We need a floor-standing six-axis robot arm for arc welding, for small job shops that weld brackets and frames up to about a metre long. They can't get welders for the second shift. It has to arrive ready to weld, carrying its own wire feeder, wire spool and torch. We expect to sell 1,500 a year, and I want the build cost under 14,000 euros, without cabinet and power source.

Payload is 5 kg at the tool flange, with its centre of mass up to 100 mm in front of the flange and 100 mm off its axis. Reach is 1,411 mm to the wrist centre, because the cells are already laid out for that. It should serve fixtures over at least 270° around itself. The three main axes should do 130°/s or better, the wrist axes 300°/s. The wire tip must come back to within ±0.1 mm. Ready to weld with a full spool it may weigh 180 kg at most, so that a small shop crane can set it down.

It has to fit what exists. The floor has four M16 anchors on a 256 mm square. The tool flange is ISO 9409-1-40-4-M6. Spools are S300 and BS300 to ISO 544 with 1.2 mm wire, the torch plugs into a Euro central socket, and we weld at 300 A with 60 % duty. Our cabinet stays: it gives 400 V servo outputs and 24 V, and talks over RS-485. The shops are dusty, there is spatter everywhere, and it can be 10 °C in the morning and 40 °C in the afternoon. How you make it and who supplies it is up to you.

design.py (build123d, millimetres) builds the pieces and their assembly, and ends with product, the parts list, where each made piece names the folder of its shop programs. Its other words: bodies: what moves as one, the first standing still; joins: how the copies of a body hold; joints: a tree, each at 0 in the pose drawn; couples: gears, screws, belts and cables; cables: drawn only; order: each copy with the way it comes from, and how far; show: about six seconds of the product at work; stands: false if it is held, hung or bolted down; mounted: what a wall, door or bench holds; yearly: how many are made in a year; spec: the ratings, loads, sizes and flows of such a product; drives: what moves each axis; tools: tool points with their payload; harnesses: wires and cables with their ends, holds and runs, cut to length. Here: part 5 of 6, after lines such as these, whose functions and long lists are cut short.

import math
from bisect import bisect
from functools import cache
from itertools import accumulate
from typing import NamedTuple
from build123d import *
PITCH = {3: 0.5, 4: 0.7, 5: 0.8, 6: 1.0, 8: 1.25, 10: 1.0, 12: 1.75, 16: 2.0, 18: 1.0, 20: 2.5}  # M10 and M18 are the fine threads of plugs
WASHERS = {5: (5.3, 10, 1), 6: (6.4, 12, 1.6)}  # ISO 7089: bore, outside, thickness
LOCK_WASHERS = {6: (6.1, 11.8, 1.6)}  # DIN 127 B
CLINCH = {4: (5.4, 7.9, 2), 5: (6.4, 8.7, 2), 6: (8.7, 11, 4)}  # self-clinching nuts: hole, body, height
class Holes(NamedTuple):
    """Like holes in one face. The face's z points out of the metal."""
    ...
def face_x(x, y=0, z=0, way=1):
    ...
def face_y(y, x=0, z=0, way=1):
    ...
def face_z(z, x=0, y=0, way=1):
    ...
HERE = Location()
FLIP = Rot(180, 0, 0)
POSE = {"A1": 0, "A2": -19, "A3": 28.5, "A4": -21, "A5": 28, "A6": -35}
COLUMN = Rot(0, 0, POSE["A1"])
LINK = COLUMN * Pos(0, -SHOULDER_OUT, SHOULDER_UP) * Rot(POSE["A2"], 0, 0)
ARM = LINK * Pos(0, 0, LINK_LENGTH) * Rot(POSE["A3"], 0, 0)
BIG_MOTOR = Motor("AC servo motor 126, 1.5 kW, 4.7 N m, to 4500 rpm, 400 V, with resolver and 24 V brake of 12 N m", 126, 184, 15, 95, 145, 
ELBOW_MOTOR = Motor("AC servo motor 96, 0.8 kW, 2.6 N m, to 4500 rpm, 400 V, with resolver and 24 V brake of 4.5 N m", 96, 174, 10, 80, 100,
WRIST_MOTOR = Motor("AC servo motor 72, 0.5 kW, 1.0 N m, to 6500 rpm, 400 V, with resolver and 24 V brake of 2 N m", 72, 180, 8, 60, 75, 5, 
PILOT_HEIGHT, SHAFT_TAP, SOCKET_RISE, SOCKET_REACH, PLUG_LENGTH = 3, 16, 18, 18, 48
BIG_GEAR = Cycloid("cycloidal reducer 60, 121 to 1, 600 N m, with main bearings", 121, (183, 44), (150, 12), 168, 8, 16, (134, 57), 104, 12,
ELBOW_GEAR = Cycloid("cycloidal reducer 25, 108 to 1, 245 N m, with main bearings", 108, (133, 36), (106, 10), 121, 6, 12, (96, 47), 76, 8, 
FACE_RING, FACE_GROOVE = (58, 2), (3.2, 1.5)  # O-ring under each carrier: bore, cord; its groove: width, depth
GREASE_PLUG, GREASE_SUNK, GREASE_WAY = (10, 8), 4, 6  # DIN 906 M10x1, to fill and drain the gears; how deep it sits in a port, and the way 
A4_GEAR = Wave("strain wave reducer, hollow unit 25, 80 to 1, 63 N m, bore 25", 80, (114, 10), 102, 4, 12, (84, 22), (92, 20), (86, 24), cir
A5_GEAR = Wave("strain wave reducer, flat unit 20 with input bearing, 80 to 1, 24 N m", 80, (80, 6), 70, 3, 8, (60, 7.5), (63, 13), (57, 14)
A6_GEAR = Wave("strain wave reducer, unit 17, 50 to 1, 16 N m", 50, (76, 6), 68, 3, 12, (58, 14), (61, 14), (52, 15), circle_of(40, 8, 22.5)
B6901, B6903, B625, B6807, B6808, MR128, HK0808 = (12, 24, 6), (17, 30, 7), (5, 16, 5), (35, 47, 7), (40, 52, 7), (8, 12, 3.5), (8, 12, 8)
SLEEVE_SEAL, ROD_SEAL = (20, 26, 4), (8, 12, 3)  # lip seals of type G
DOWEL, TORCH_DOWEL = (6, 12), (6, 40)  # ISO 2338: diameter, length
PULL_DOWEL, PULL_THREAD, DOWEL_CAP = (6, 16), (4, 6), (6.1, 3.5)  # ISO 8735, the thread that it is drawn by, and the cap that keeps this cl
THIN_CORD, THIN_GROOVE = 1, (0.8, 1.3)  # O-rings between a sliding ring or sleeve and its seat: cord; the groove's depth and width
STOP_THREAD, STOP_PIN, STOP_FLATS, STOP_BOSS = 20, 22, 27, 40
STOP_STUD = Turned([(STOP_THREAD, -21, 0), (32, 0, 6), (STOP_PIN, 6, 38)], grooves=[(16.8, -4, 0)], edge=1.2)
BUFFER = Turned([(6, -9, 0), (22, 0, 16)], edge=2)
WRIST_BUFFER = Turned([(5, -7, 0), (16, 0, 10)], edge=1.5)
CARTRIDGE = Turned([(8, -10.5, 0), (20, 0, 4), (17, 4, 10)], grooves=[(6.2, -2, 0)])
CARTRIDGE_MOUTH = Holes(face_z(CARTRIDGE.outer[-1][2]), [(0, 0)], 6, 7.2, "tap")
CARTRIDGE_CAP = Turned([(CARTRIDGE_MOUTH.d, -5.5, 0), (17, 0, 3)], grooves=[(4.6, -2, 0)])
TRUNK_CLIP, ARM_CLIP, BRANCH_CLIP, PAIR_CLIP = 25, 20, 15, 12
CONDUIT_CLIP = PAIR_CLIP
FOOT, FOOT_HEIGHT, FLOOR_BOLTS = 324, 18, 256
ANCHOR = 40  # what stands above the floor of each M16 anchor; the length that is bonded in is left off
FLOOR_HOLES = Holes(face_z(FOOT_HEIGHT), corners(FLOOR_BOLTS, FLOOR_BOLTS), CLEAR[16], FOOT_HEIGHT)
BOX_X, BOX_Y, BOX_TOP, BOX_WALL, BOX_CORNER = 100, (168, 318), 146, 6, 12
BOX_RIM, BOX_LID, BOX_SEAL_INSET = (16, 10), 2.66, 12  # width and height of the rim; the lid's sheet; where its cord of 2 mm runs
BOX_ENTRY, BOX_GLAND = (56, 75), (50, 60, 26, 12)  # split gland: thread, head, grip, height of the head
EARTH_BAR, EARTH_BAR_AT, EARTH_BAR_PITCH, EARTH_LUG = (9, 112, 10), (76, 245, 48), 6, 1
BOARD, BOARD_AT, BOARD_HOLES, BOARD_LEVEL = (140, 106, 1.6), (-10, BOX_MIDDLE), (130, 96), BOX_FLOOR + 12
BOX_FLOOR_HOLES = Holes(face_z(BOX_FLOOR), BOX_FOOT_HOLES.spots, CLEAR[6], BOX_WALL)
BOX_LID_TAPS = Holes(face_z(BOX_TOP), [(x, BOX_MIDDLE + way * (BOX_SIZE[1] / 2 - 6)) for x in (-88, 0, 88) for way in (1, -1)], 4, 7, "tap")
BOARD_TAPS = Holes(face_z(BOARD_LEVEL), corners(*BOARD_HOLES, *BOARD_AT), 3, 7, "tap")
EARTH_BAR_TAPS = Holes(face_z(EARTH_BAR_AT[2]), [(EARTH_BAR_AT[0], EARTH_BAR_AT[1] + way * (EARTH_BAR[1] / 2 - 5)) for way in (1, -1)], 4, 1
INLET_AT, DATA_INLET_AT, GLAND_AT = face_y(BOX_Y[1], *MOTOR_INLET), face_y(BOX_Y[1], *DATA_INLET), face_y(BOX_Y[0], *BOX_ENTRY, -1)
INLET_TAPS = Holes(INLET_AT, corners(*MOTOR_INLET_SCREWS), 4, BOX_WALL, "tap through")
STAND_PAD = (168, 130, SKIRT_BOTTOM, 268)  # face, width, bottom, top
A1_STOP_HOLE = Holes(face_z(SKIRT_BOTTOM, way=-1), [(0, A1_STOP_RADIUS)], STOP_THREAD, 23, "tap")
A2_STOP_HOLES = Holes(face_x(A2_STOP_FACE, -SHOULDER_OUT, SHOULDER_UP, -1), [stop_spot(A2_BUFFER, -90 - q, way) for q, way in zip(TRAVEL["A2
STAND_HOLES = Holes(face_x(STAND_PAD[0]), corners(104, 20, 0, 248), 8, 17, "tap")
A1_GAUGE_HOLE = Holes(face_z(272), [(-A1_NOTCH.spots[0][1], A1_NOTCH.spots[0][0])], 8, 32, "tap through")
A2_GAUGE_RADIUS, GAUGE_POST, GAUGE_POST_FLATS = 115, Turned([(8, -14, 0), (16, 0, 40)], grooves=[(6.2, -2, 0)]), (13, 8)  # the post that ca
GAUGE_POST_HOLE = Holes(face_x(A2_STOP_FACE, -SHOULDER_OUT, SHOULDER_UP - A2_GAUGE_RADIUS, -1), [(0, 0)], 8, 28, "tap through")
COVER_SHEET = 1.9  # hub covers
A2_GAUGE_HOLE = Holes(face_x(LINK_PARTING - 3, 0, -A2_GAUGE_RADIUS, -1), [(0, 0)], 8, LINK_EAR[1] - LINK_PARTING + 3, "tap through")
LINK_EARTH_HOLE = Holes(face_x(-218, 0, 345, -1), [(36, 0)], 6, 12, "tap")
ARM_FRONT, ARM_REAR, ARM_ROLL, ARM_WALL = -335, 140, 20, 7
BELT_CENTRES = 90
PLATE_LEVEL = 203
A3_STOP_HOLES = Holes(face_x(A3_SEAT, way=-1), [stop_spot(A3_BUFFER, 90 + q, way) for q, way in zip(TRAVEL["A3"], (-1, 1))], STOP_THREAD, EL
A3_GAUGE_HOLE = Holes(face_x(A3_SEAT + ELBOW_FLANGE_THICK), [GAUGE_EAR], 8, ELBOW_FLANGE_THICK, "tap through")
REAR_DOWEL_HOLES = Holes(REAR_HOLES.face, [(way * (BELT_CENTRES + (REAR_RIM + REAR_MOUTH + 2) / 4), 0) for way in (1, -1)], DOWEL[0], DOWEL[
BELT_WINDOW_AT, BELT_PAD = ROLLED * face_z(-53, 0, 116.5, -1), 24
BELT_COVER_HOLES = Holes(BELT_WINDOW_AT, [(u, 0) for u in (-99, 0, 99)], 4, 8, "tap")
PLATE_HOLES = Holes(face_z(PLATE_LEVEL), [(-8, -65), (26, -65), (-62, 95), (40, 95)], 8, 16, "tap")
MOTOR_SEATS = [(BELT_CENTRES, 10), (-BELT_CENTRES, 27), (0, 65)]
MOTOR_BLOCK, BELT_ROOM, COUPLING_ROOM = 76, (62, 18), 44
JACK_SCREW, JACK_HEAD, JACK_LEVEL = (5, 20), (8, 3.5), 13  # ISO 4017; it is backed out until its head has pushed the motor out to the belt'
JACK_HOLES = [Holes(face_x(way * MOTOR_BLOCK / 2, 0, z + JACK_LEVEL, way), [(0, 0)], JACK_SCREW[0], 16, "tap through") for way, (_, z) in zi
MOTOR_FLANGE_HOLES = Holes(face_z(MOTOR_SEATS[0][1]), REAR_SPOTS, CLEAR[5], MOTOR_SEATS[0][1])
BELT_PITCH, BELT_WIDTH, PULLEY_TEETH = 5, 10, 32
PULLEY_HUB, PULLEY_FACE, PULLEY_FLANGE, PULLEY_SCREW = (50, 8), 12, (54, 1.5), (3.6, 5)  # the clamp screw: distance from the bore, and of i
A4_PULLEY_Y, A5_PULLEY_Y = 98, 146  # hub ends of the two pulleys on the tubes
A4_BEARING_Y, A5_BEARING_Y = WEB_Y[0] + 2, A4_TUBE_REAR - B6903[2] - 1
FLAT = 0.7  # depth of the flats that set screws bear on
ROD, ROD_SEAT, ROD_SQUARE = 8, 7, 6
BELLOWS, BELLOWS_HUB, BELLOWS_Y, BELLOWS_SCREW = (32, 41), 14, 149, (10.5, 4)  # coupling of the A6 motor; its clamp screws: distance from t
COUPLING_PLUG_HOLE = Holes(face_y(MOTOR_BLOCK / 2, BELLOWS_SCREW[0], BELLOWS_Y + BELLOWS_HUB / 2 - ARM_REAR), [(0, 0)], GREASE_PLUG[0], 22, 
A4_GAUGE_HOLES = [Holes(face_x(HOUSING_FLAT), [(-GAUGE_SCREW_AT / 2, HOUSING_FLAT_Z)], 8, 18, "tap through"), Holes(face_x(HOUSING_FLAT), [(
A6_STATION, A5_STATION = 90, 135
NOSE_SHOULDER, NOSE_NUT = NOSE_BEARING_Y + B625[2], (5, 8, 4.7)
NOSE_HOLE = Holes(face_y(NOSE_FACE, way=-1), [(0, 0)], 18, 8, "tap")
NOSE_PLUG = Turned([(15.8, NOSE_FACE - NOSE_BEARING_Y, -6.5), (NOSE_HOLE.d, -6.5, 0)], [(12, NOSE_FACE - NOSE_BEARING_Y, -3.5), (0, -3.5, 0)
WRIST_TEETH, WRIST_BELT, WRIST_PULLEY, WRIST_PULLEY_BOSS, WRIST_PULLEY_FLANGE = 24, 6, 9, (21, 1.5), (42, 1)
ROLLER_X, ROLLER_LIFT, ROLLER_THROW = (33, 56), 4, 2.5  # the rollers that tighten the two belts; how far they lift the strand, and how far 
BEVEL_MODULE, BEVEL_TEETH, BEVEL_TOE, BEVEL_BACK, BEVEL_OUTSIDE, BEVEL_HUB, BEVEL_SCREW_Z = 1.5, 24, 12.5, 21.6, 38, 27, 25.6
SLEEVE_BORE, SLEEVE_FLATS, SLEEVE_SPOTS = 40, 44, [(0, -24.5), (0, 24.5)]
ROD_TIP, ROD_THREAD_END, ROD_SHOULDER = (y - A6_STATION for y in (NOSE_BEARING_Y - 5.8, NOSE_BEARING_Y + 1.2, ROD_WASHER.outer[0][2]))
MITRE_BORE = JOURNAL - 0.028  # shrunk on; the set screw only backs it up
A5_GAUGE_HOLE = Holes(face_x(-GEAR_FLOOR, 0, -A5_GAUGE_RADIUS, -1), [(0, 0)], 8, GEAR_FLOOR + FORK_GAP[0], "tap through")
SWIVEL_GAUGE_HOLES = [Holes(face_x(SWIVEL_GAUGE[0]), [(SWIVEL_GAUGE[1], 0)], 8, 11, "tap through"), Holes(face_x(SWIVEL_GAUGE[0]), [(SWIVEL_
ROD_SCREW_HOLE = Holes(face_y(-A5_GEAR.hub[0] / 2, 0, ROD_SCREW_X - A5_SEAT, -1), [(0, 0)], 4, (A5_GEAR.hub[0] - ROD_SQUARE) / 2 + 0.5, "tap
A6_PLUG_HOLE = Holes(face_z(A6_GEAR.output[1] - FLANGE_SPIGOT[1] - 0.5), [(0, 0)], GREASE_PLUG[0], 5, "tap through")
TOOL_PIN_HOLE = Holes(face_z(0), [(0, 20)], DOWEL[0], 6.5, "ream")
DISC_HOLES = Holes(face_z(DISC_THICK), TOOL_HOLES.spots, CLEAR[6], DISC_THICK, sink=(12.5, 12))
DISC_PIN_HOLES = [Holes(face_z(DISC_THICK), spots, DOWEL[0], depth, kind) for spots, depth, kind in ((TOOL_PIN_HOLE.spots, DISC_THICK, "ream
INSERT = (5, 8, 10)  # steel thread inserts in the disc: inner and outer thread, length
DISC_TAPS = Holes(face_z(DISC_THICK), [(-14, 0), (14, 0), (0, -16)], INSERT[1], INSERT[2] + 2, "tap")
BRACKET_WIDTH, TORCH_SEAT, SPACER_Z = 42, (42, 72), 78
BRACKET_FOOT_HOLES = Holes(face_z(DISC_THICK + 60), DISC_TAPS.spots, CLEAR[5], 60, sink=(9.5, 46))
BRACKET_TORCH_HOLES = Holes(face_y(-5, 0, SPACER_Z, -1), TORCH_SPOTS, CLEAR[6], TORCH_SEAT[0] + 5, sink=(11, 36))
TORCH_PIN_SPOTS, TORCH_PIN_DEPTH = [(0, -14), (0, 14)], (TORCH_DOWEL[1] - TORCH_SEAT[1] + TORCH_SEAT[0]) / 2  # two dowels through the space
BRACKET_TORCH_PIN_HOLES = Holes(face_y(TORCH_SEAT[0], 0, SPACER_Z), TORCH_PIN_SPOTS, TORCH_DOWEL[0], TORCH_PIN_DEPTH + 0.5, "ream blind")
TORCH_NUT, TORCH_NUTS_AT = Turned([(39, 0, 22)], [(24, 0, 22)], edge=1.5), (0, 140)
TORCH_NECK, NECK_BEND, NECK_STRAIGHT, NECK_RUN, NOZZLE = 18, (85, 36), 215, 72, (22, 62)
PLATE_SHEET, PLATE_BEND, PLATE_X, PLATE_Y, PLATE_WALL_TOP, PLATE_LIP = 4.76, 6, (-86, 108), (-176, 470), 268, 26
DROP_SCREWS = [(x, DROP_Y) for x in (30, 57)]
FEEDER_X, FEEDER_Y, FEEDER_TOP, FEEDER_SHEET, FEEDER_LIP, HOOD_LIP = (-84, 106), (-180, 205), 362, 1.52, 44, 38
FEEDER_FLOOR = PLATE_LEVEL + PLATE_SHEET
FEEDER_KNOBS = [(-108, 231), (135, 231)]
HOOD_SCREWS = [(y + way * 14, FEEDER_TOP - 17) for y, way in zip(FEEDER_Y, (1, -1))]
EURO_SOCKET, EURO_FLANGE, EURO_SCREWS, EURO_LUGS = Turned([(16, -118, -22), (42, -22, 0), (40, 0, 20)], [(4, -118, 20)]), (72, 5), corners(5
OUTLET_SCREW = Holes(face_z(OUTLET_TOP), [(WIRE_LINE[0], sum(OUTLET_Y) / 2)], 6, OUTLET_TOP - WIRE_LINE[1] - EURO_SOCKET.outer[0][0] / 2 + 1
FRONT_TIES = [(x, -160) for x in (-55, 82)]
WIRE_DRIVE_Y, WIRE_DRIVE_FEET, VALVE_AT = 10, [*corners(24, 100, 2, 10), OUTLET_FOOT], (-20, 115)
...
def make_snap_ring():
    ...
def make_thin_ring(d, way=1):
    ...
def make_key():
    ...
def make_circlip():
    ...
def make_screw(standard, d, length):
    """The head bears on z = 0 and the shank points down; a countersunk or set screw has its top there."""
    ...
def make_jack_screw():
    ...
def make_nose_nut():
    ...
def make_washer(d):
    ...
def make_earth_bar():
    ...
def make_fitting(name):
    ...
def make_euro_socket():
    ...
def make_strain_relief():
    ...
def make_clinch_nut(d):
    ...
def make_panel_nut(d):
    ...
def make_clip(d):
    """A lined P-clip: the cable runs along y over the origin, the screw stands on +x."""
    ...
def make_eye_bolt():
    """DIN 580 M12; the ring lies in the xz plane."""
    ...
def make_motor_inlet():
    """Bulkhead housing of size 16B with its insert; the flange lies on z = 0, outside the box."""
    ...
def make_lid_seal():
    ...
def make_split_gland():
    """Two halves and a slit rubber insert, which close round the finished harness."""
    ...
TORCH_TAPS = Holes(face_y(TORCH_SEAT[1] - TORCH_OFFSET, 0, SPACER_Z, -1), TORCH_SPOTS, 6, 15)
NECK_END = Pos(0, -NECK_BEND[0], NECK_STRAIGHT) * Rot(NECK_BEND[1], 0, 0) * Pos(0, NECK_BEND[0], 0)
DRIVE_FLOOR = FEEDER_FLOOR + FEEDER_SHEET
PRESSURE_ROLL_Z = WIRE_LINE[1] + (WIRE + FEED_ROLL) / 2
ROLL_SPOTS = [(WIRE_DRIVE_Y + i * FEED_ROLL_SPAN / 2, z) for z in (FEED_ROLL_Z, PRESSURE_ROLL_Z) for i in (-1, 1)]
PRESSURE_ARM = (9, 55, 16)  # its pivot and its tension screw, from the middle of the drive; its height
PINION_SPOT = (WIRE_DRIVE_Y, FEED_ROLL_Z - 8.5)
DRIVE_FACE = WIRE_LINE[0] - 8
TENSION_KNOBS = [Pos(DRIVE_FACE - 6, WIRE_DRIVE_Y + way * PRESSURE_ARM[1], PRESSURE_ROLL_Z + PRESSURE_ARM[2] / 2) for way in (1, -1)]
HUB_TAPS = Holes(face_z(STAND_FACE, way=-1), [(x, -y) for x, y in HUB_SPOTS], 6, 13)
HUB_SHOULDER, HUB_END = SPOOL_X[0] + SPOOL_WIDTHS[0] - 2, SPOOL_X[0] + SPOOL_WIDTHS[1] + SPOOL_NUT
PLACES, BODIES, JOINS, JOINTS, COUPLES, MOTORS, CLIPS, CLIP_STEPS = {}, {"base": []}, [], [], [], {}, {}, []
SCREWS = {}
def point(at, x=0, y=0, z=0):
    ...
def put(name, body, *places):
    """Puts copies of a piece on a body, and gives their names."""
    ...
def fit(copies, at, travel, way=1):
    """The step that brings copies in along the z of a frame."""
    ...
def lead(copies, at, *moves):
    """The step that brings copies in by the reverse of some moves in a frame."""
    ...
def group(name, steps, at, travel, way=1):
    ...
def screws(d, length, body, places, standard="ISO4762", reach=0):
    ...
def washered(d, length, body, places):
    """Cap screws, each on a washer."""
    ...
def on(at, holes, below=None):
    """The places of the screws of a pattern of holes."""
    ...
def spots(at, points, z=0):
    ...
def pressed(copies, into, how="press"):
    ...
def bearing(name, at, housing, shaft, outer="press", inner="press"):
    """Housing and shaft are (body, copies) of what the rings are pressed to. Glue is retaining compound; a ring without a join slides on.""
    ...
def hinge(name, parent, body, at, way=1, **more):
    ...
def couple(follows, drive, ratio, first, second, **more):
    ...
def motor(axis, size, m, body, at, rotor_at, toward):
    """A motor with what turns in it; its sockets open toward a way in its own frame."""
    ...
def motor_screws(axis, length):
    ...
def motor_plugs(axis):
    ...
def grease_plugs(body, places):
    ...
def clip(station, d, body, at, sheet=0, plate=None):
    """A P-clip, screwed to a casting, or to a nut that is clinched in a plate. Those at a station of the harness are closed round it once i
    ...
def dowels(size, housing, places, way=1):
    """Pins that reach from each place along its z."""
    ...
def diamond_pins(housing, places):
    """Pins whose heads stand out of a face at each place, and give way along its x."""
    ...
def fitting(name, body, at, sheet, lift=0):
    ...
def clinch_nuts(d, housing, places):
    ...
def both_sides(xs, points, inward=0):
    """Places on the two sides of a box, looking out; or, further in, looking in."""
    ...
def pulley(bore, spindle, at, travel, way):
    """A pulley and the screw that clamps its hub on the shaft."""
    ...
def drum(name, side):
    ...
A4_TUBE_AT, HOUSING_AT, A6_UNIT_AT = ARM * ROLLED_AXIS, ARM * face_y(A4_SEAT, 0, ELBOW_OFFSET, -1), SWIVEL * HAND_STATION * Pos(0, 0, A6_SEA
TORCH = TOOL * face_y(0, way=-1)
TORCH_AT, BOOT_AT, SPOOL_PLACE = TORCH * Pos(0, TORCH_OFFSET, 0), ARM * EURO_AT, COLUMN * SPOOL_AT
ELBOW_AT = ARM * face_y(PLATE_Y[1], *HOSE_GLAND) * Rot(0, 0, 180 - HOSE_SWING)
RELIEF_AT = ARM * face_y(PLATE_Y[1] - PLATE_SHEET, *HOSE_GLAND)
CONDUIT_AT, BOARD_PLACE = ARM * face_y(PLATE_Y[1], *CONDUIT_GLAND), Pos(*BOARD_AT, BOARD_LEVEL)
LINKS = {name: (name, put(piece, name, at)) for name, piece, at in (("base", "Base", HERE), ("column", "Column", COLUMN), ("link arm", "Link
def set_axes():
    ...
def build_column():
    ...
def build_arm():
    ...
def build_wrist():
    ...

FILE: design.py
def build_wrist_drive():
    rear, planes = A4_TUBE_AT * Pos(0, 0, ARM_REAR), (A4_PULLEY_Y + PULLEY_MIDDLE, A5_PULLEY_Y - PULLEY_MIDDLE)
    a4_tube, a5_tube, window = ("A4 tube", ["A4 tube-1"]), ("A5 tube", ["A5 tube-1"]), ARM * BELT_WINDOW_AT
    wheels, steps = zip(pulley(35, a4_tube, A4_TUBE_AT * Pos(0, 0, A4_PULLEY_Y), 70, 1), pulley(17, a5_tube, A4_TUBE_AT * Pos(0, 0, A5_PULLEY_Y) * FLIP, 45, -1))
    belts = put("Timing belt", "arm", *[A4_TUBE_AT * Pos(0, 0, y) * Rot(0, 0, turn) for y, turn in zip(planes, (0, 180))])
    order = fit(bearing("Bearing 6807", A4_TUBE_AT * Pos(0, 0, A4_BEARING_Y), LINKS["arm"], a4_tube, outer=None), rear, 90) + steps[0] + steps[1]

    # The belts are hung on the tubes' pulleys before the flange goes on. Each motor goes in at the inner end of its slot, while its slack belt is held open
    # through the window. The jack screw then pushes it out until the strand, plucked through the window, has its tension, and the motor's screws hold it there.
    order += [{"put": [belt], "in_place": "wound"} for belt in belts]
    order += dowels(DOWEL, LINKS["arm"], on(ARM, REAR_DOWEL_HOLES, REAR_DOWEL_HOLES.depth)[:1]) + diamond_pins(LINKS["arm"], on(ARM, REAR_DOWEL_HOLES)[1:])
    order += fit(put("Motor flange", "arm", rear), rear, 40) + screws(5, 20, "arm", on(rear, MOTOR_FLANGE_HOLES))
    for at in (on(rear, holes, JACK_HEAD[1] - BELT_CENTRES + (WRIST_MOTOR.side + MOTOR_BLOCK) / 2)[0] for holes in JACK_HOLES):
        order += fit(put("Jack screw", "arm", at), at, 15)
    for axis, (x, z), plane, belt, wheel in zip(("A4", "A5"), MOTOR_SEATS, planes, belts, wheels):
        at = rear * Pos(x, 0, z) * Rot(0, 180, 0)
        parts = motor(axis, "Wrist", WRIST_MOTOR, "arm", at * Rot(0, 0, 90 * (axis == "A4")), at, (0, 0, -1))  # the sockets of A4 look outward
        driver, steps = pulley(14, (f"{axis} rotor", MOTORS[axis]["rotor"]), at * Pos(0, 0, ARM_REAR + z - plane - PULLEY_MIDDLE), 30, 1)
        order += group(f"{axis} motor", [{"put": parts}] + steps, rear, 70) + motor_screws(axis, 16)
        hinge(f"{axis} rotor", "arm", f"{axis} rotor", at, -1)
        COUPLES.append({"follows": f"{axis} rotor", "drive": f"{axis} tube", "between": driver + wheel, "belt": belt})
    order += fit(put("Belt cover", "arm", window), window, 5) + screws(4, 8, "arm", on(ARM, BELT_COVER_HOLES, -COVER_SHEET), "ISO7380")  # bedded on flange sealant

    at, coupling_at = rear * Pos(0, 0, MOTOR_SEATS[2][1]) * Rot(0, 180, 0), A4_TUBE_AT * Pos(0, 0, BELLOWS_Y)
    parts = motor("A6", "Wrist", WRIST_MOTOR, "arm", at, at, (0, 0, -1))
    coupling = pressed(pressed(put("Bellows coupling", "A6 rotor", coupling_at), MOTORS["A6"]["rotor"], "clamp"), ["A6 rod-1"], "clamp")
    order += group("A6 motor", [{"put": parts}] + fit(coupling, at, 35) + screws(4, 12, "A6 rotor", [coupling_at * BELLOWS_SCREWS[1]]), rear, 50) + motor_screws("A6", 16)
    return order + screws(4, 12, "A6 rotor", [coupling_at * BELLOWS_SCREWS[0]], reach=35) + grease_plugs("arm", on(rear, COUPLING_PLUG_HOLE))


def build_connector_box():
    order = fit(put("Connector box", "base", HERE), face_y(0), 60) + screws(6, 20, "base", BOX_FLOOR_HOLES.places(), reach=130)  # on bare machined faces, which earth the base
    order += fit(put("Earth bar", "base", HERE), HERE, 110) + screws(4, 20, "base", EARTH_BAR_TAPS.places(-EARTH_BAR[2]), reach=100)
    order += fit(put("Resolver board", "base", BOARD_PLACE), HERE, 130) + screws(3, 8, "base", BOARD_TAPS.places(-BOARD[2]), "ISO7380", 120)
    return order + fitting("Control socket", "base", DATA_INLET_AT, BOX_WALL, 80) + fit(put("Motor cable inlet", "base", INLET_AT), INLET_AT, 20) + screws(4, 10, "base", INLET_TAPS.places(-4))  # both on their gaskets

def build_feeder():
    chassis, plate = ("arm", put("Feeder chassis", "arm", ARM)), put("Feeder plate", "arm", ARM)
    steps = [{"put": plate}] + clinch_nuts(5, ("arm", plate), [ARM * face_z(PLATE_LEVEL, x, y, -1) for x, y in FLOOR_SCREWS])
    steps += [step for station, (at, _) in zip(("elbow", "wing front", "wing rear"), ((ELBOW_CLIP_AT, None), *WING_CLIPS_AT)) for step in clip(station, ARM_CLIP, "arm", ARM * at, PLATE_SHEET, plate)]
    drop = put("Drop bracket", "arm", ARM)
    nuts = clinch_nuts(6, ("arm", drop), [ARM * face_z(PLATE_LEVEL - PLATE_SHEET, x, y, -1) for x, y in DROP_SCREWS]) + clip("rear", ARM_CLIP, "arm", ARM * DROP_CLIP_AT, PLATE_SHEET, drop)
    steps += group("drop bracket", [{"put": drop}] + nuts, ARM, 10, -1) + screws(6, 16, "arm", spots(ARM, DROP_SCREWS, FEEDER_FLOOR), "ISO7380")
    order = group("feeder plate", steps, ARM, 110)
    order += group("feeder chassis", [{"put": chassis[1]}] + clinch_nuts(5, chassis, [ARM * at for at in both_sides(FEEDER_X, FEEDER_KNOBS, 2 * FEEDER_SHEET)]) + clinch_nuts(4, chassis, [ARM * at for at in both_sides(FEEDER_X[:1], HOOD_SCREWS, 2 * FEEDER_SHEET)] + spots(BOOT_AT * FLIP, EURO_SCREWS, FEEDER_SHEET)), ARM, 10)
    order += screws(8, 20, "arm", on(ARM, PLATE_HOLES, PLATE_LEVEL - DRIVE_FLOOR)) + screws(5, 12, "arm", spots(ARM, FRONT_TIES, DRIVE_FLOOR))
    for name, panel, spot in FEEDER_FITTINGS:
        order += fitting(name, "arm", ARM * panel * Pos(*spot, 0), FEEDER_SHEET)
    pinion_at = ARM * face_x(DRIVE_FACE, *PINION_SPOT)
    pinion, rolls = put("Feed pinion", "feed pinion", pinion_at), []
    hinge("wire feed", "arm", "feed pinion", pinion_at)
    for k, spot in enumerate(ROLL_SPOTS):
        name, at = f"feed roll {k + 1}", ARM * face_x(DRIVE_FACE, *spot)
        rolls += put("Feed roll" if k < 2 else "Pressure roll", name, at)
        hinge(name, "arm", name, at)
        if k < 2:  # the pressure rolls idle on the wire
            couple(name, "wire feed", -FEED_PINION / FEED_ROLL, rolls[k:], pinion, unit=True)
    for side, turn in ((1, HERE), (-1, Rot(0, 0, 180))):
        rolls += put("Pressure arm", "arm", ARM * face_x(DRIVE_FACE, WIRE_DRIVE_Y + side * PRESSURE_ARM[0], PRESSURE_ROLL_Z) * turn)
    rolls += put("Tension knob", "arm", *[ARM * at for at in TENSION_KNOBS])
    order += fit(put("Wire drive", "arm", ARM) + pinion + rolls, ARM, 170) + screws(5, 16, "arm", spots(ARM, WIRE_DRIVE_FEET, DRIVE_FLOOR + 6))
    order += fit(put("Euro socket", "arm", BOOT_AT), BOOT_AT, 125) + screws(4, 10, "arm", spots(BOOT_AT, EURO_SCREWS, EURO_FLANGE[1]))
    order += screws(6, 10, "arm", on(ARM, OUTLET_SCREW, OUTLET_SCREW.depth - 1 + FLAT - 10), "ISO4026")
    order += fit(put("Gas valve", "arm", ARM * Pos(*VALVE_AT, DRIVE_FLOOR)), ARM, 170) + screws(5, 12, "arm", spots(ARM, VALVE_FEET, DRIVE_FLOOR + 3))
    order += fitting("Conduit gland", "arm", CONDUIT_AT, PLATE_SHEET)
    return order + fit(put("Hose elbow", "arm", ELBOW_AT), ELBOW_AT, 20) + fit(put("Strain relief", "arm", RELIEF_AT), ELBOW_AT, 20, -1)


def plug_in_and_cover():
    """The tested harness is laid in one piece; then its plugs go on, and the clips and the split gland are closed round it."""
    order = [step for axis in POSE for step in motor_plugs(axis)] + CLIP_STEPS
    lug = on(LINK, LINK_EARTH_HOLE, -EARTH_LUG)[0]
    order += fit(put("Lock washer M6", "link arm", lug), lug, 5) + screws(6, 12, "link arm", [lug * Pos(0, 0, LOCK_WASHERS[6][2])])
    order += fit(put("Split gland", "base", GLAND_AT), GLAND_AT, 15) + lead(put("Gland nut", "base", GLAND_AT * Pos(0, 0, -BOX_WALL)), HERE, (0, 8, 0), (0, 0, 18), (-15, 6, 0), (0, 0, 110))
    order += fit(put("Lid seal", "base", HERE), HERE, 5) + fit(put("Box lid", "base", HERE), HERE, 10) + screws(4, 8, "base", BOX_LID_TAPS.places(-BOX_LID), "ISO7380")
    order += drum("Right drum", 1) + drum("Left drum", -1) + fit(put("Feeder hood", "arm", ARM), ARM, 170)
    order += screws(4, 8, "arm", [ARM * at for at in both_sides(FEEDER_X[:1], HOOD_SCREWS)], "ISO7380")
    sides = [ARM * at for at in both_sides(FEEDER_X, FEEDER_KNOBS)]
    return order + screws(5, 10, "arm", sides[:2], "ISO7380") + fit(put("Hood knob", "arm", *sides[2:]), sides[2], 15)


def build_spool_stand():
    axle, hub = put("Spool axle", "column", SPOOL_PLACE), put("Spool hub", "spool", SPOOL_PLACE)
    hinge("spool", "column", "spool", SPOOL_PLACE, holds_by=axle + hub)
    stand, shelf, foot = ("column", put("Spool stand", "column", COLUMN)), put("Spool shelf", "column", COLUMN), COLUMN * GUIDE_FOOT
    steps = [{"put": stand[1]}] + clinch_nuts(6, stand, spots(foot * FLIP, HOSE_GUIDE_FEET, STAND_SHEET) + [COLUMN * face_z(SHELF_LEVEL - STAND_SHEET, x, y, -1) for x, y in SHELF_SCREWS])
    steps += fit(put("Hose guide", "column", foot), foot, 10) + screws(6, 16, "column", spots(foot, HOSE_GUIDE_FEET, 6))
    steps += group("shelf", [{"put": shelf}] + clip(None, CONDUIT_CLIP, "column", COLUMN * SHELF_CLIP, STAND_SHEET, shelf), HERE, 30) + screws(6, 16, "column", spots(COLUMN, SHELF_SCREWS, STAND_TOP), "ISO7380")
    steps += fit(axle + hub, SPOOL_PLACE, 10) + screws(6, 16, "column", spots(SPOOL_PLACE * FLIP, HUB_TAPS.spots, -STAND_PAD[0]))
    steps += fitting("Hose gland", "column", COLUMN * face_z(STAND_TOP, *SHELF_GLAND), 2 * STAND_SHEET)
    order = group("spool stand", steps, SPOOL_PLACE, 60) + screws(8, 16, "column", on(COLUMN, STAND_HOLES, -STAND_SHEET))
    return order + fit(put("Spool", "spool", SPOOL_PLACE) + put("Welding wire", "spool", SPOOL_PLACE), SPOOL_PLACE, 135) + fit(put("Spool nut", "spool", SPOOL_PLACE), SPOOL_PLACE, 30)


def build_torch():
    disc, bracket = ("flange", put("Insulating disc", "flange", TORCH)), ("flange", put("Torch bracket", "flange", TORCH))
    order = dowels(DOWEL, LINKS["flange"], on(TORCH, TOOL_PIN_HOLE, TOOL_PIN_HOLE.depth))
    steps = [{"put": disc[1]}] + fit(put("Thread insert", "flange", *on(TORCH, DISC_TAPS)), TORCH, 15) + dowels(DOWEL, disc, [on(TORCH, holes, DOWEL[1] / 2)[0] for holes in DISC_PIN_HOLES])
    order += group("disc", steps, TORCH, 10) + washered(6, 20, "flange", on(TORCH, DISC_HOLES))
    torch = put("Collision sensor", "flange", TORCH_AT) + put("Torch body", "flange", TORCH_AT) + put("Torch nut", "flange", *[TORCH_AT * Pos(0, 0, z) for z in TORCH_NUTS_AT])
    torch += put("Torch neck", "flange", TORCH_AT) + put("Gas nozzle", "flange", TORCH_AT * NECK_END * Pos(0, 0, NECK_RUN)) + put("Contact tip", "flange", TORCH_AT * NECK_END * Pos(0, 0, NECK_RUN + 30))
    steps = [{"put": bracket[1]}] + dowels(TORCH_DOWEL, bracket, on(TORCH, BRACKET_TORCH_PIN_HOLES, TORCH_PIN_DEPTH))
    steps += fit(put("Torch spacer", "flange", TORCH * face_y(0, 0, SPACER_Z)), TORCH * face_y(0), 40) + fit(torch, TORCH * face_y(0), 8)
    order += group("torch", steps + screws(6, 55, "flange", on(TORCH, BRACKET_TORCH_HOLES)), TORCH, 10) + screws(5, 25, "flange", on(TORCH, BRACKET_FOOT_HOLES), reach=30)
    return order + fit(put("Torch plug", "arm", BOOT_AT), BOOT_AT, 20)


set_axes()
ORDER = build_column() + build_arm() + build_wrist() + build_wrist_drive() + build_connector_box() + build_feeder() + plug_in_and_cover() + build_spool_stand() + build_torch()
for piece, below in (("Anchor stud", FOOT_HEIGHT - ANCHOR), ("Anchor nut", 0)):
    ORDER += [{"put": put(piece, "base", at), "path": [[0, 0, 60], [at.position.X, 0, 0]]} for at in FLOOR_HOLES.places(below)]


def placed(name, piece):
    return [at * piece for at in PLACES[name]]


def screwed(name):
    return placed(name, make_screw(*SCREWS[name]))


# ================================================================ the list of pieces
ORANGE, BLACK = "#e9532a paint", "#1b1d21 paint"
A356, ALUMINIUM, SHEET, MILD = "aluminium A356", "aluminium 6061-T6", "steel DC01", "mild steel S235"


def thread(d, at, z0, z1, male=False, pitch=None):
    return {"male": male, "d": d, "pitch": pitch or PITCH[d], "from": point(at, z=z0), "to": point(at, z=z1)}


def tapped(*patterns):
    return [thread(h.d, at, 0, -h.depth) for h in patterns for at in h.places()]


def made(material, finish, *names, **more):
    return {name: {"folder": name.lower().replace(" ", "_"), "material": material, "finish": finish, **more} for name in names}


def bought(name, material, finish, grams, *threads, **more):
    return {"bought": name, "material": material, "finish": finish, "grams": round(grams, 1), **({"threads": list(threads)} if threads else {}), **more}


def motor_pieces(size, m):
    mouth = thread(m.plug - 3, face_x(0, 0, SOCKET_RISE), SOCKET_REACH + 8, SOCKET_REACH, True, 1)
    end = [] if m is WRIST_MOTOR else [thread(6, HERE, m.shaft[1], m.shaft[1] - SHAFT_TAP)]
    parts = {"housing": ("aluminium", BLACK, 0.27), "stator": ("electrical steel", "copper", 0.38), "rotor": ("steel", "ground steel", 0.21, *end), "brake": ("steel", "zinc steel", 0.08), "resolver": ("steel", "copper", 0.02), "bearing": ("bearing steel", "ground steel", 0.01), "socket": ("zinc", BLACK, 0.01, mouth)}
    return {f"{size} motor {part}": bought(m.name, material, finish, share * m.grams, *threads) for part, (material, finish, share, *threads) in parts.items()}


def cycloid_pieces(size, g):
    holes = tapped(Holes(face_z(g.carrier[1]), g.carrier_spots(), g.carrier_screw, 1.9 * g.carrier_screw))
    parts = {"case": ("steel", ORANGE, 0.33), "O-ring": ("rubber NBR", "black rubber", 0.0005), "main bearing": ("bearing steel", "ground steel", 0.03), "carrier": ("steel", "ground steel", 0.37, *holes), "disc": ("bearing steel", "ground steel", 0.075), "crankshaft": ("bearing steel", "ground steel", 0.016), "input gear": ("steel", "blackened steel", 0.04)}
    return {f"{size} reducer {part}": bought(g.name, material, finish, share * g.grams, *threads) for part, (material, finish, share, *threads) in parts.items()}


def wave_pieces(axis, w):
    holes = tapped(Holes(face_z(w.output[1]), w.output_spots, w.output_screw, 2 * w.output_screw + 0.5), *[A6_PLUG_HOLE] * (w is A6_GEAR))
    return {f"{axis} reducer housing": bought(w.name, "steel", ORANGE, 0.5 * w.grams), f"{axis} reducer output": bought(w.name, "steel", "blackened steel", 0.27 * w.grams, *holes), f"{axis} wave generator": bought(w.name, "bearing steel", "ground steel", 0.23 * w.grams, *(tapped(ROD_SCREW_HOLE) if w is A5_GEAR else ()))}


def fitting_piece(name, kind, material, finish, grams):
    d, shape = FITTINGS[name]
    return {name: bought(kind, material, finish, grams, thread(d, HERE, next(z for size, z, _ in shape.outer if size == d), 0, True, FINE[d]))}


FINE = {12: 1, 20: 1.5, 32: 1.5}
TORCH_UNIT, DRIVE_UNIT = "MIG/MAG robot torch, 400 A, gas-cooled, 36 degree neck, with collision sensor and 1.2 m cable", "four-roll wire drive with 42 V 90 W motor and worm gearbox"
HUB_UNIT, SPOOL_UNIT = "spool hub for S300 and BS300 spools to ISO 544, insulating, with drive pin and friction brake", "spool of 1.2 mm welding wire G3Si1, not coppered, 15 kg"
PIECES = {
    **made("ductile iron", ORANGE, "Base"),
    **made(A356, ORANGE, "Column", threads=tapped(A1_GAUGE_HOLE, GAUGE_POST_HOLE, A1_STOP_HOLE, A2_STOP_HOLES)),
    **made(A356, ORANGE, "Arm", threads=tapped(A3_GAUGE_HOLE, A3_STOP_HOLES)),
    **made(A356, ORANGE, "Swivel housing", threads=tapped(SWIVEL_GAUGE_HOLES[0])),
    **made(A356, ORANGE, "Link arm", threads=tapped(A2_GAUGE_HOLE)),
    **made(A356, ORANGE, "Fork", threads=tapped(A5_GAUGE_HOLE, NOSE_HOLE)),
    **made(A356, ORANGE, "Motor flange"),
    **made(A356, BLACK, "Connector box"),
    **made(ALUMINIUM, ORANGE, "Wrist housing", threads=tapped(A4_GAUGE_HOLES[0])),
    **made(ALUMINIUM, ORANGE, "Gear cover"),
    **made(ALUMINIUM, "aluminium", "Bearing sleeve", "Torch bracket"),
    **made(SHEET, ORANGE, "Shoulder cover", "Elbow cover", "Belt cover", "Feeder hood"),
    **made(SHEET, BLACK, "Right drum", "Left drum", "Box lid", "Feeder chassis", "Riser plate"),
    **made("PET", "white plastic", "Slide lining"),
    **made(MILD, BLACK, "Cable bracket", "Spool stand", "Spool shelf"),
    **made("wear steel 450 HB", "bright steel", "Shoulder clamp ring", "Elbow clamp ring"),
    **made("aluminium 5052-H32", BLACK, "Feeder plate", "Drop bracket", "Elbow bracket"),
    **made("stainless steel 304", "stainless steel", "Gauge plate", "Sleeve shim"),
    **made("stainless steel 303", "stainless steel", "Zeroing cartridge", threads=[thread(8, HERE, CARTRIDGE.grooves[0][1], CARTRIDGE.outer[0][1], True), *tapped(CARTRIDGE_MOUTH)]),
    **made("stainless steel 303", "stainless steel", "Cartridge cap", threads=[thread(CARTRIDGE_MOUTH.d, HERE, CARTRIDGE_CAP.grooves[0][1], CARTRIDGE_CAP.outer[0][1], True)]),
    **made("stainless steel 303", "stainless steel", "Gauge post", threads=[thread(8, HERE, GAUGE_POST.grooves[0][1], GAUGE_POST.outer[0][1], True)]),
    **made("phenolic laminate", "#7a2f22 plastic", "Insulating disc", "Torch spacer"),
    **made("steel C45", "bright steel", "A4 tube", "A5 tube", "Hollow shaft", "A5 cross shaft", "A6 cross shaft", "A6 input shaft", "Short roller pin", "Long roller pin", "Gear bush", "A4 coupling", "Rod washer"),
    **made("steel C45", "ground steel", "Bearing spacer"),
    **made("steel C45", "blackened steel", "Tool flange", "Stop block"),
    **made("alloy steel 42CrMo4", "blackened steel", "Stop stud", threads=[thread(STOP_THREAD, HERE, STOP_STUD.grooves[0][1], STOP_STUD.outer[0][1], True)]),
    **made("hardened shaft steel", "ground steel", "A5 rod"),
    **made("hardened shaft steel", "ground steel", "A6 rod", threads=[thread(NOSE_NUT[0], HERE, ROD_THREAD_END, ROD_TIP, True)]),
    **made("stainless steel 303", "stainless steel", "Nose plug", threads=[thread(NOSE_HOLE.d, HERE, *NOSE_PLUG.outer[1][1:], True)]),
    **made(ALUMINIUM, "aluminium", "Distance tube"),
    **made("FR4", "green", "Resolver board"),
    **motor_pieces("Large", BIG_MOTOR),
    **motor_pieces("Elbow", ELBOW_MOTOR),
    **motor_pieces("Wrist", WRIST_MOTOR),
    **cycloid_pieces("Large", BIG_GEAR),
    **cycloid_pieces("Elbow", ELBOW_GEAR),
    **wave_pieces("A4", A4_GEAR),
    **wave_pieces("A5", A5_GEAR),
    **wave_pieces("A6", A6_GEAR),
    **{f"{hand} mitre gear": bought(f"spiral mitre gear of a matched pair, {hand.lower()} hand, module {BEVEL_MODULE}, {BEVEL_TEETH} teeth, case-hardened, teeth ground to DIN 3965 grade 6, bore ground to 17 R6", "case-hardening steel 16MnCr5", "ground steel", 62, *tapped(BEVEL_SET_SCREW._replace(depth=(BEVEL_HUB - MITRE_BORE) / 2))) for hand in ("Right", "Left")},
    **{f"Bearing {size} {ring} ring": {"bought": f"BEARING {size}"} for size in (6901, 6903, 625) for ring in ("outer", "inner")},
    **{f"Bearing {size} {ring} ring": bought(f"sealed thin section bearing {size}, {d} x {outside} x {width}, play C3", "bearing steel", "ground steel", 15) for size, (d, outside, width) in ((6807, B6807), (6808, B6808)) for ring in ("outer", "inner")},
    "Needle bearing": bought("drawn cup needle bearing HK0808, 8 x 12 x 8", "bearing steel", "ground steel", 2.7),
    **{f"Bearing MR128 {ring} ring": bought("sealed miniature ball bearing MR128-2RS, {} x {} x {}".format(*MR128), "bearing steel", "ground steel", 0.5) for ring in ("outer", "inner")},
    **{name: bought("rotary lip seal type G, {} x {} x {}, nbr".format(*size), "rubber", "black rubber", size[1] / 15) for name, size in (("Sleeve seal", SLEEVE_SEAL), ("Rod seal", ROD_SEAL))},
    "Shaft seal": bought("rotary shaft seal 35 x 52 x 7, type A, nbr", "rubber", "black rubber", 18),
    "Parallel key": bought("parallel key DIN6885 A 4 x 4 x 8, steel C45", "steel C45", "bright steel", 0.9),
    "Circlip": bought("shaft circlip DIN 471 17 x 1, groove 16.2 x 1.1", "spring steel", "blackened spring steel", 0.8, flexible=True),
    "Snap ring": bought("round wire snap ring DIN 7993 A8, on a shaft 8, wire 0.8", "spring steel", "blackened spring steel", 0.1, flexible=True),
    **{name: {"bought": f"ORING {bore:g}x{THIN_CORD}"} for name, bore in (("Creep ring", B6903[1] - 0.5), ("Seat ring", B6807[1] - 0.5), ("Sleeve ring", SLEEVE_BORE - 2), ("A5 pilot ring", A5_GEAR.body[0] - 0.5), ("A6 pilot ring", A6_GEAR.body[0] - 0.5))},
    "Timing belt": bought("timing belt T5 with steel cords, 10 wide, endless, 340 long", "rubber", "black rubber", 8, flexible=True),
    **{f"{axis} wrist belt": bought(f"timing belt T5 with steel cords, {WRIST_BELT} wide, endless, {2 * centres + WRIST_TEETH * BELT_PITCH} long", "rubber", "black rubber", 5, flexible=True) for axis, centres in (("A5", A5_STATION), ("A6", A6_STATION))},
    **{f"Pulley bore {bore}": bought(f"timing pulley T5 with zero-gap grooves, 32 teeth, for a 10 belt, clamp hub, bore {bore}", "aluminium", "aluminium", grams, thread(3, pulley_screw(bore), -PULLEY_SCREW[1] - 0.6, -13)) for bore, grams in ((14, 80), (17, 90), (35, 60))},
    **{f"{name} pulley": bought(f"timing pulley T5 with zero-gap grooves, {WRIST_TEETH} teeth, for a {WRIST_BELT} belt, {kind}", "aluminium", "aluminium", grams) for name, kind, grams in (("Flanged", "with flanges, bore 17 with keyway", 24), ("Plain", "bore 17 with keyway", 20), ("Rod", "square bore 6", 24))},
    "Bellows coupling": bought("metal bellows coupling 32 x 41 with clamp hubs, bores 8 and 14, 4.5 N m", "aluminium", "aluminium", 55, *[thread(4, at, -BELLOWS_SCREW[1] - 0.6, -13) for at in BELLOWS_SCREWS]),
    "Wrist buffer": bought("polyurethane stop buffer 16 x 10 with stud M5", "TPU", "black plastic", 4, thread(5, HERE, 0, WRIST_BUFFER.outer[0][1], True)),
    "Stop buffer": bought("polyurethane stop buffer 22 x 16 with stud M6", "TPU", "white plastic", 10, thread(6, HERE, 0, BUFFER.outer[0][1], True)),
    "End cap": bought("end cap 52 x 7, rubber-coated steel, nbr", "rubber", "black rubber", 20),
    "Face ring": {"bought": "ORING {}x{}".format(*FACE_RING)},
    "Grease plug": bought("taper screw plug DIN906 M10x1, steel, hexagon socket 5", MILD, "blackened steel", 3.9, thread(GREASE_PLUG[0], HERE, 0, -GREASE_PLUG[1], True) | {"taper": "1:16"}),
    **{"Dowel {}x{}".format(*size): {"bought": "ISO2338 {}x{}".format(*size)} for size in (DOWEL, TORCH_DOWEL)},
    "Pull dowel": bought("hardened dowel pin with pull thread M4, ISO 8735, 6 m6 x 16", "steel", "ground steel", 2.9, thread(PULL_THREAD[0], HERE, PULL_DOWEL[1], PULL_DOWEL[1] - PULL_THREAD[1])),
    "Diamond pull dowel": bought("hardened locating pin with diamond head and pull thread M4, 6 m6 x 16", "steel", "ground steel", 2.4, thread(PULL_THREAD[0], HERE, PULL_DOWEL[1], PULL_DOWEL[1] - PULL_THREAD[1])),
    "Diamond pin": bought("hardened locating pin with diamond head, 6 m6 x 12", "steel", "ground steel", 2.1),
    "Dowel cap": bought("flush push-in cap for a 6 hole", "LDPE", "#e9532a plastic", 0.1),
    "Jack screw": {"bought": "ISO4017 M{}x{}".format(*JACK_SCREW), "finish": "blackened steel"},
    "Nose nut": {"bought": f"ISO4032 M{NOSE_NUT[0]}"},
    "Thread insert": bought("solid thread insert, steel, M5 inside, M8 outside, 10 long", "steel", "blackened steel", 2, thread(INSERT[0], HERE, 0, -INSERT[2]), thread(INSERT[1], HERE, 0, -INSERT[2], True)),
    **{f"Washer M{d}": {"bought": f"ISO7089 M{d}", "finish": "blackened steel"} for d in WASHERS},
    "Anchor stud": {"bought": f"ROD M16x{ANCHOR}", "finish": "blackened steel"},
    "Anchor nut": {"bought": "ISO4032 M16", "finish": "blackened steel"},
    "Earth bar": bought("earth bar, brass, 14 screw ways for 0.5 to 6 mm2", "brass", "brass", 80),
    **{f"Lock washer M{d}": bought("spring lock washer M{}, DIN 127 B, {} x {} x {}".format(d, *size), "zinc steel", "zinc steel", 0.4 * (d - 4)) for d, size in LOCK_WASHERS.items()},
    **{f"Clinch nut M{d}": {"bought": f"CLINCH M{d}"} for d in CLINCH},
    **{name: {"bought": f"{standard} M{d}x{length}", **({"finish": "blackened steel"} if standard == "ISO4762" else {})} for name, (standard, d, length) in SCREWS.items()},
    **{f"Panel nut M{d}": bought(f"panel nut M{d} x {pitch}", "brass", "nickel", d * d / 50, thread(d, HERE, 0, -4, pitch=pitch)) for d, pitch in FINE.items()},
    "Gland nut": bought("split lock nut M50 x 1.5", "PA6", "black plastic", 4, thread(BOX_GLAND[0], HERE, 0, -4, pitch=1.5)),
    **{f"P-clip {d}": bought(f"cushioned loop clamp for a {d} mm bundle, steel with EPDM lining, M6", "steel", "black rubber", 0.7 * d) for d in (TRUNK_CLIP, ARM_CLIP, BRANCH_CLIP, PAIR_CLIP)},
    **{f"M{m.plug - 3} plug": bought(f"M{m.plug - 3} cable plug, keyed, screened", "zinc", "nickel", 3 * m.plug, thread(m.plug - 3, HERE, 0, 8, pitch=1)) for m in (BIG_MOTOR, WRIST_MOTOR)},
    "Eye bolt": bought("eye bolt DIN580 M12, 340 kg", "steel", ORANGE, 163, thread(12, HERE, 0, -20.5, True)),
    "Split gland": bought("split cable gland M50 with a slit insert for a bundle of 26, IP54", "PA6", "black plastic", 45, thread(BOX_GLAND[0], HERE, -BOX_WALL - 7, 0, True, 1.5)),
    "Lid seal": bought("round sealing cord 2 mm, nbr, glued to a ring", "rubber", "black rubber", 2, flexible=True),
    "Drum plug": bought("push-in hole plug for a 22 hole, epdm", "rubber", "light grey plastic", 1.5),
    "Hose guide": bought("sliding guide with trumpet mouths for a 36 conduit, with foot", "PA6", "black plastic", 140),
    "Motor cable inlet": bought("heavy-duty connector 16B, bulkhead housing, 40 pins and earth, 500 V 16 A", "aluminium", "grey paint", 280),
    **fitting_piece("Control socket", "M23 panel socket, 12 pins, 24 V", "zinc", "nickel", 55),
    **fitting_piece("Feeder socket", "M23 panel socket, 9 pins, 150 V 8 A, with a keying of its own", "zinc", "nickel", 55),
    "Euro socket": bought("Euro central socket with a stem of 16 and a square insulating flange, 500 A", "brass", "black plastic", 380, thread(40, HERE, 20, 5, True, 1.5)),

    "Strain relief": bought("strain relief gland with female thread M32 x 1.5 and a clamping insert for leads of 13, 9 and 6, holds 200 N", "PA6", "black plastic", 45, thread(32, HERE, 0, RELIEF_NUTS[0][0], pitch=1.5)),
    **fitting_piece("Gas coupling", "bulkhead quick coupling for a 6 mm gas hose", "brass", "nickel", 30),
    **fitting_piece("Sensor socket", "M12 panel socket, 4 pins, 24 V", "brass", "nickel", 14),
    **fitting_piece("Inching button", "panel push button 12 mm, 24 V 2 A", "PA6", "grey plastic", 6),
    **fitting_piece("Wire inlet", "wire inlet with quick coupling and guide tube, insulated from the panel", "brass", "brass", 70),
    **fitting_piece("Current socket", "insulated welding current panel socket for 70 mm2, 400 A", "brass", "black plastic", 110),
    **fitting_piece("Hose gland", "conduit gland M32", "PA6", "black plastic", 30),
    **fitting_piece("Conduit gland", "gland M20 for a 12 wire conduit", "PA6", "black plastic", 12),
    "Hose elbow": bought("conduit elbow M32 with corrugated conduit 40", "PA6", "dark grey plastic", 120, thread(32, HERE, -16, 0, True, 1.5)),
    "Hood knob": bought("wing knob 28 with stud M5 x 10", "PA6", "black plastic", 8, thread(5, HERE, 0, -10, True)),
    "Wire drive": bought(DRIVE_UNIT, "PA6-GF30", "dark grey plastic", 2200, *[thread(5, at, 12, 36, True) for at in TENSION_KNOBS], thread(6, OUTLET_SCREW.places()[0], 0, 1 - OUTLET_SCREW.depth)),
    "Feed pinion": bought(DRIVE_UNIT, "steel", "blackened steel", 40),
    "Pressure arm": bought(DRIVE_UNIT, "zinc", "zinc steel", 60),
    "Tension knob": bought(DRIVE_UNIT, "PA6-GF30", "black plastic", 12, thread(5, HERE, 24, 36)),
    **{name: bought(DRIVE_UNIT, "steel", "ground steel", 75) for name in ("Feed roll", "Pressure roll")},
    "Gas valve": bought("solenoid valve 2/2 for shielding gas, 24 V 5 W", "brass", "black plastic", 160),
    "Spool axle": bought(HUB_UNIT, "PA6-GF30", "black plastic", 190, *tapped(HUB_TAPS)),
    "Spool hub": bought(HUB_UNIT, "PA6-GF30", "black plastic", 310, thread(HUB_THREAD[0], HERE, HUB_END, HUB_SHOULDER, True, HUB_THREAD[1])),
    "Spool nut": bought("spool hub nut M50 x 3", "PA6-GF30", "black plastic", 55, thread(HUB_THREAD[0], HERE, SPOOL_X[1], SPOOL_X[1] + SPOOL_NUT, pitch=HUB_THREAD[1])),
    "Spool": bought(SPOOL_UNIT, "PS", "#23262b plastic", 700),
    "Welding wire": bought(SPOOL_UNIT, "steel", "blackened steel", 15000),
    "Collision sensor": bought(TORCH_UNIT, "aluminium", "aluminium", 550, *tapped(TORCH_TAPS)),
    "Torch body": bought(TORCH_UNIT, "PA6-GF30", "black plastic", 480),
    "Torch nut": bought(TORCH_UNIT, "brass", "brass", 110),
    "Torch neck": bought(TORCH_UNIT, "copper", "chrome", 260),
    "Gas nozzle": bought(TORCH_UNIT, "copper", "nickel", 70),
    "Contact tip": bought(TORCH_UNIT, "copper", "copper", 10),
    "Torch plug": bought("Euro central plug with bend guard, 500 A", "brass", "black plastic", 380, thread(40, HERE, 5, 20, pitch=1.5)),
}

if __name__ == "__main__":
    assembly = Compound(
        children=[
            *placed("Base", make_base()),  # Base
            *placed("Column", make_column()),  # Column
            *placed("Link arm", make_link_arm()),  # Link arm
            *placed("Arm", make_arm()),  # Arm
            *placed("Fork", make_fork()),  # Fork
            *placed("Swivel housing", make_swivel_housing()),  # Swivel housing
            *placed("Tool flange", make_tool_flange()),  # Tool flange
            *placed("End cap", make_end_cap()),  # End cap
            *placed("Face ring", make_face_ring()),  # Face ring
            *placed("Stop block", make_stop_block()),  # Stop block
            *placed("Stop buffer", lathe_piece(BUFFER)),  # Stop buffer
            *placed("Wrist buffer", lathe_piece(WRIST_BUFFER)),  # Wrist buffer
            *placed("P-clip 25", make_clip(25)),  # P-clip 25
            *placed("Large reducer case", make_cycloid_case(BIG_GEAR)),  # Large reducer case
            *placed("Large reducer O-ring", make_cycloid_o_ring(BIG_GEAR)),  # Large reducer O-ring
            *placed("Large reducer main bearing", make_cycloid_bearing(BIG_GEAR)),  # Large reducer main bearing
            *placed("Large reducer carrier", make_cycloid_carrier(BIG_GEAR)),  # Large reducer carrier
            *placed("Large reducer disc", make_cycloid_disc(BIG_GEAR)),  # Large reducer disc
            *placed("Large reducer crankshaft", make_cycloid_crank(BIG_GEAR)),  # Large reducer crankshaft
            *placed("Large reducer input gear", make_input_gear(BIG_GEAR)),  # Large reducer input gear
            *placed("Stop stud", make_stop_stud()),  # Stop stud
            *placed("Grease plug", make_grease_plug()),  # Grease plug
            *placed("Shaft seal", make_input_seal()),  # Shaft seal
            *placed("Large motor housing", make_motor_housing(BIG_MOTOR)),  # Large motor housing
            *placed("Large motor stator", make_motor_stator(BIG_MOTOR)),  # Large motor stator
            *placed("Large motor rotor", make_motor_rotor(BIG_MOTOR)),  # Large motor rotor
            *placed("Large motor brake", make_motor_brake(BIG_MOTOR)),  # Large motor brake
            *placed("Large motor resolver", make_motor_resolver(BIG_MOTOR)),  # Large motor resolver
            *placed("Large motor bearing", make_motor_bearing(BIG_MOTOR)),  # Large motor bearing
            *placed("Large motor socket", make_motor_socket(BIG_MOTOR)),  # Large motor socket
            *placed("Eye bolt", make_eye_bolt()),  # Eye bolt
            *placed("Zeroing cartridge", make_zeroing_cartridge()),  # Zeroing cartridge
            *placed("Cartridge cap", make_cartridge_cap()),  # Cartridge cap
            *placed("Gauge post", make_gauge_post()),  # Gauge post
            *placed("Cable bracket", make_cable_bracket()),  # Cable bracket
            *placed("Riser plate", make_riser_plate()),  # Riser plate
            *placed("Elbow bracket", make_elbow_bracket()),  # Elbow bracket
            *placed("P-clip 15", make_clip(15)),  # P-clip 15
            *placed("P-clip 20", make_clip(20)),  # P-clip 20
            *placed("Clinch nut M6", make_clinch_nut(6)),  # Clinch nut M6
            *placed("Elbow reducer case", make_cycloid_case(ELBOW_GEAR)),  # Elbow reducer case
            *placed("Elbow reducer O-ring", make_cycloid_o_ring(ELBOW_GEAR)),  # Elbow reducer O-ring
            *placed("Elbow reducer main bearing", make_cycloid_bearing(ELBOW_GEAR)),  # Elbow reducer main bearing
            *placed("Elbow reducer carrier", make_cycloid_carrier(ELBOW_GEAR)),  # Elbow reducer carrier
            *placed("Elbow reducer disc", make_cycloid_disc(ELBOW_GEAR)),  # Elbow reducer disc
            *placed("Elbow reducer crankshaft", make_cycloid_crank(ELBOW_GEAR)),  # Elbow reducer crankshaft
            *placed("Elbow reducer input gear", make_input_gear(ELBOW_GEAR)),  # Elbow reducer input gear
            *placed("Elbow motor housing", make_motor_housing(ELBOW_MOTOR)),  # Elbow motor housing
            *placed("Elbow motor stator", make_motor_stator(ELBOW_MOTOR)),  # Elbow motor stator
            *placed("Elbow motor rotor", make_motor_rotor(ELBOW_MOTOR)),  # Elbow motor rotor
            *placed("Elbow motor brake", make_motor_brake(ELBOW_MOTOR)),  # Elbow motor brake
            *placed("Elbow motor resolver", make_motor_resolver(ELBOW_MOTOR)),  # Elbow motor resolver
            *placed("Elbow motor bearing", make_motor_bearing(ELBOW_MOTOR)),  # Elbow motor bearing
            *placed("Elbow motor socket", make_motor_socket(ELBOW_MOTOR)),  # Elbow motor socket
            *placed("Shoulder cover", make_shoulder_cover()),  # Shoulder cover
            *placed("Elbow cover", make_elbow_cover()),  # Elbow cover
            *placed("Shoulder clamp ring", make_shoulder_clamp_ring()),  # Shoulder clamp ring
            *placed("Elbow clamp ring", make_elbow_clamp_ring()),  # Elbow clamp ring
            *placed("A6 rod", make_a6_rod()),  # A6 rod
            *placed("Bearing sleeve", make_bearing_sleeve()),  # Bearing sleeve
            *placed("A5 tube", make_a5_tube()),  # A5 tube
            *placed("Bearing 6903 outer ring", make_ring(B6903, inner=False)),  # Bearing 6903 outer ring
            *placed("Bearing 6903 inner ring", make_ring(B6903, inner=True)),  # Bearing 6903 inner ring
            *placed("Right mitre gear", make_mitre_gear(1)),  # Right mitre gear
            *placed("Left mitre gear", make_mitre_gear(-1)),  # Left mitre gear
            *placed("Distance tube", make_distance_tube()),  # Distance tube
            *placed("Snap ring", make_snap_ring()),  # Snap ring
            *placed("Rod washer", make_rod_washer()),  # Rod washer
            *placed("Nose nut", make_nose_nut()),  # Nose nut
            *placed("Nose plug", make_nose_plug()),  # Nose plug
            *placed("Creep ring", make_thin_ring(B6903[1])),  # Creep ring
            *placed("Seat ring", make_thin_ring(B6807[1])),  # Seat ring
            *placed("Sleeve ring", make_thin_ring(SLEEVE_BORE, -1)),  # Sleeve ring
            *placed("Jack screw", make_jack_screw()),  # Jack screw
            *placed("Needle bearing", make_needle_bearing()),  # Needle bearing
            *placed("Bearing MR128 outer ring", make_ring(MR128, inner=False)),  # Bearing MR128 outer ring
            *placed("Bearing MR128 inner ring", make_ring((ROD + 0.02, *MR128[1:]), inner=True)),  # Bearing MR128 inner ring
            *placed("Rod seal", make_lip_seal(ROD_SEAL)),  # Rod seal
            *placed("Sleeve seal", make_lip_seal(SLEEVE_SEAL)),  # Sleeve seal
            *placed("Sleeve shim", make_sleeve_shim()),  # Sleeve shim
            *placed("Bearing spacer", make_bearing_spacer()),  # Bearing spacer
            *placed("Gear bush", make_gear_bush()),  # Gear bush
            *placed("Bearing 625 outer ring", make_ring(B625, inner=False)),  # Bearing 625 outer ring
            *placed("Bearing 625 inner ring", make_ring(B625, inner=True)),  # Bearing 625 inner ring
            *placed("Hollow shaft", make_hollow_shaft()),  # Hollow shaft
            *placed("Parallel key", make_key()),  # Parallel key
            *placed("A5 cross shaft", make_a5_cross_shaft()),  # A5 cross shaft
            *placed("A4 reducer housing", make_wave_housing(A4_GEAR)),  # A4 reducer housing
            *placed("A4 reducer output", make_wave_output(A4_GEAR)),  # A4 reducer output
            *placed("A4 wave generator", make_wave_generator(A4_GEAR)),  # A4 wave generator
            *placed("A4 tube", make_a4_tube()),  # A4 tube
            *placed("A4 coupling", make_a4_coupling()),  # A4 coupling
            *placed("Wrist housing", make_wrist_housing()),  # Wrist housing
            *placed("Gauge plate", make_gauge_plate()),  # Gauge plate
            *placed("A6 reducer housing", make_wave_housing(A6_GEAR)),  # A6 reducer housing
            *placed("A6 reducer output", make_wave_output(A6_GEAR)),  # A6 reducer output
            *placed("A6 wave generator", make_wave_generator(A6_GEAR)),  # A6 wave generator
            *placed("A5 reducer housing", make_wave_housing(A5_GEAR)),  # A5 reducer housing
            *placed("A5 reducer output", make_wave_output(A5_GEAR)),  # A5 reducer output
            *placed("A5 wave generator", make_wave_generator(A5_GEAR)),  # A5 wave generator
            *placed("A5 pilot ring", make_thin_ring(A5_GEAR.body[0])),  # A5 pilot ring
            *placed("A6 pilot ring", make_thin_ring(A6_GEAR.body[0])),  # A6 pilot ring
            *placed("Bearing 6808 outer ring", make_floating_ring(B6808, inner=False)),  # Bearing 6808 outer ring
            *placed("Bearing 6808 inner ring", make_floating_ring(B6808, inner=True)),  # Bearing 6808 inner ring
            *placed("A6 cross shaft", make_a6_cross_shaft()),  # A6 cross shaft
            *placed("A6 input shaft", make_a6_input_shaft()),  # A6 input shaft
            *placed("Short roller pin", make_short_roller_pin()),  # Short roller pin
            *placed("Long roller pin", make_long_roller_pin()),  # Long roller pin
            *placed("Flanged pulley", make_wrist_pulley(flanged=True)),  # Flanged pulley
            *placed("Plain pulley", make_wrist_pulley(flanged=False)),  # Plain pulley
            *placed("Rod pulley", make_wrist_pulley(flanged=False, keyed=False)),  # Rod pulley
            *placed("A6 wrist belt", make_belt(A6_STATION, WRIST_TEETH, WRIST_BELT, ROLLER_X[0])),  # A6 wrist belt
            *placed("A5 wrist belt", make_belt(A5_STATION, WRIST_TEETH, WRIST_BELT, ROLLER_X[1])),  # A5 wrist belt
            *placed("Circlip", make_circlip()),  # Circlip
            *placed("Bearing 6901 outer ring", make_ring(B6901, inner=False)),  # Bearing 6901 outer ring
            *placed("Bearing 6901 inner ring", make_ring(B6901, inner=True)),  # Bearing 6901 inner ring
            *placed("A5 rod", make_a5_rod()),  # A5 rod
            *placed("Gear cover", make_gear_cover()),  # Gear cover
            *placed("Pulley bore 35", make_pulley(35)),  # Pulley bore 35
            *placed("Pulley bore 17", make_pulley(17)),  # Pulley bore 17
            *placed("Timing belt", make_belt(BELT_CENTRES, PULLEY_TEETH, BELT_WIDTH)),  # Timing belt
            *placed("Belt cover", make_belt_cover()),  # Belt cover
            *placed("Bearing 6807 outer ring", make_floating_ring(B6807, inner=False)),  # Bearing 6807 outer ring
            *placed("Bearing 6807 inner ring", make_floating_ring(B6807, inner=True)),  # Bearing 6807 inner ring
            *placed("Motor flange", make_motor_flange()),  # Motor flange
            *placed("Pulley bore 14", make_pulley(14)),  # Pulley bore 14
            *placed("Wrist motor housing", make_motor_housing(WRIST_MOTOR)),  # Wrist motor housing
            *placed("Wrist motor stator", make_motor_stator(WRIST_MOTOR)),  # Wrist motor stator
            *placed("Wrist motor rotor", make_motor_rotor(WRIST_MOTOR)),  # Wrist motor rotor
            *placed("Wrist motor brake", make_motor_brake(WRIST_MOTOR)),  # Wrist motor brake
            *placed("Wrist motor resolver", make_motor_resolver(WRIST_MOTOR)),  # Wrist motor resolver
            *placed("Wrist motor bearing", make_motor_bearing(WRIST_MOTOR)),  # Wrist motor bearing
            *placed("Wrist motor socket", make_motor_socket(WRIST_MOTOR)),  # Wrist motor socket
            *placed("Washer M5", make_washer(5)),  # Washer M5
            *placed("Bellows coupling", make_bellows_coupling()),  # Bellows coupling
            *placed("Connector box", make_connector_box()),  # Connector box
            *placed("Clinch nut M4", make_clinch_nut(4)),  # Clinch nut M4
            *placed("Earth bar", make_earth_bar()),  # Earth bar
            *placed("Split gland", make_split_gland()),  # Split gland
            *placed("Gland nut", make_panel_nut(50)),  # Gland nut
            *placed("Lid seal", make_lid_seal()),  # Lid seal
            *placed("Panel nut M20", make_panel_nut(20)),  # Panel nut M20
            *placed("Control socket", make_fitting("Control socket")),  # Control socket
            *placed("Motor cable inlet", make_motor_inlet()),  # Motor cable inlet
            *placed("Resolver board", make_resolver_board()),  # Resolver board
            *placed("Feeder chassis", make_feeder_chassis()),  # Feeder chassis
            *placed("Feeder plate", make_feeder_plate()),  # Feeder plate
            *placed("Clinch nut M5", make_clinch_nut(5)),  # Clinch nut M5
            *placed("Panel nut M32", make_panel_nut(32)),  # Panel nut M32
            *placed("Euro socket", make_euro_socket()),  # Euro socket
            *placed("Feeder socket", make_fitting("Feeder socket")),  # Feeder socket
            *placed("Strain relief", make_strain_relief()),  # Strain relief
            *placed("Drop bracket", make_drop_bracket()),  # Drop bracket
            *placed("Panel nut M12", make_panel_nut(12)),  # Panel nut M12
            *placed("Gas coupling", make_fitting("Gas coupling")),  # Gas coupling
            *placed("Sensor socket", make_fitting("Sensor socket")),  # Sensor socket
            *placed("Inching button", make_fitting("Inching button")),  # Inching button
            *placed("Wire inlet", make_fitting("Wire inlet")),  # Wire inlet
            *placed("Current socket", make_fitting("Current socket")),  # Current socket
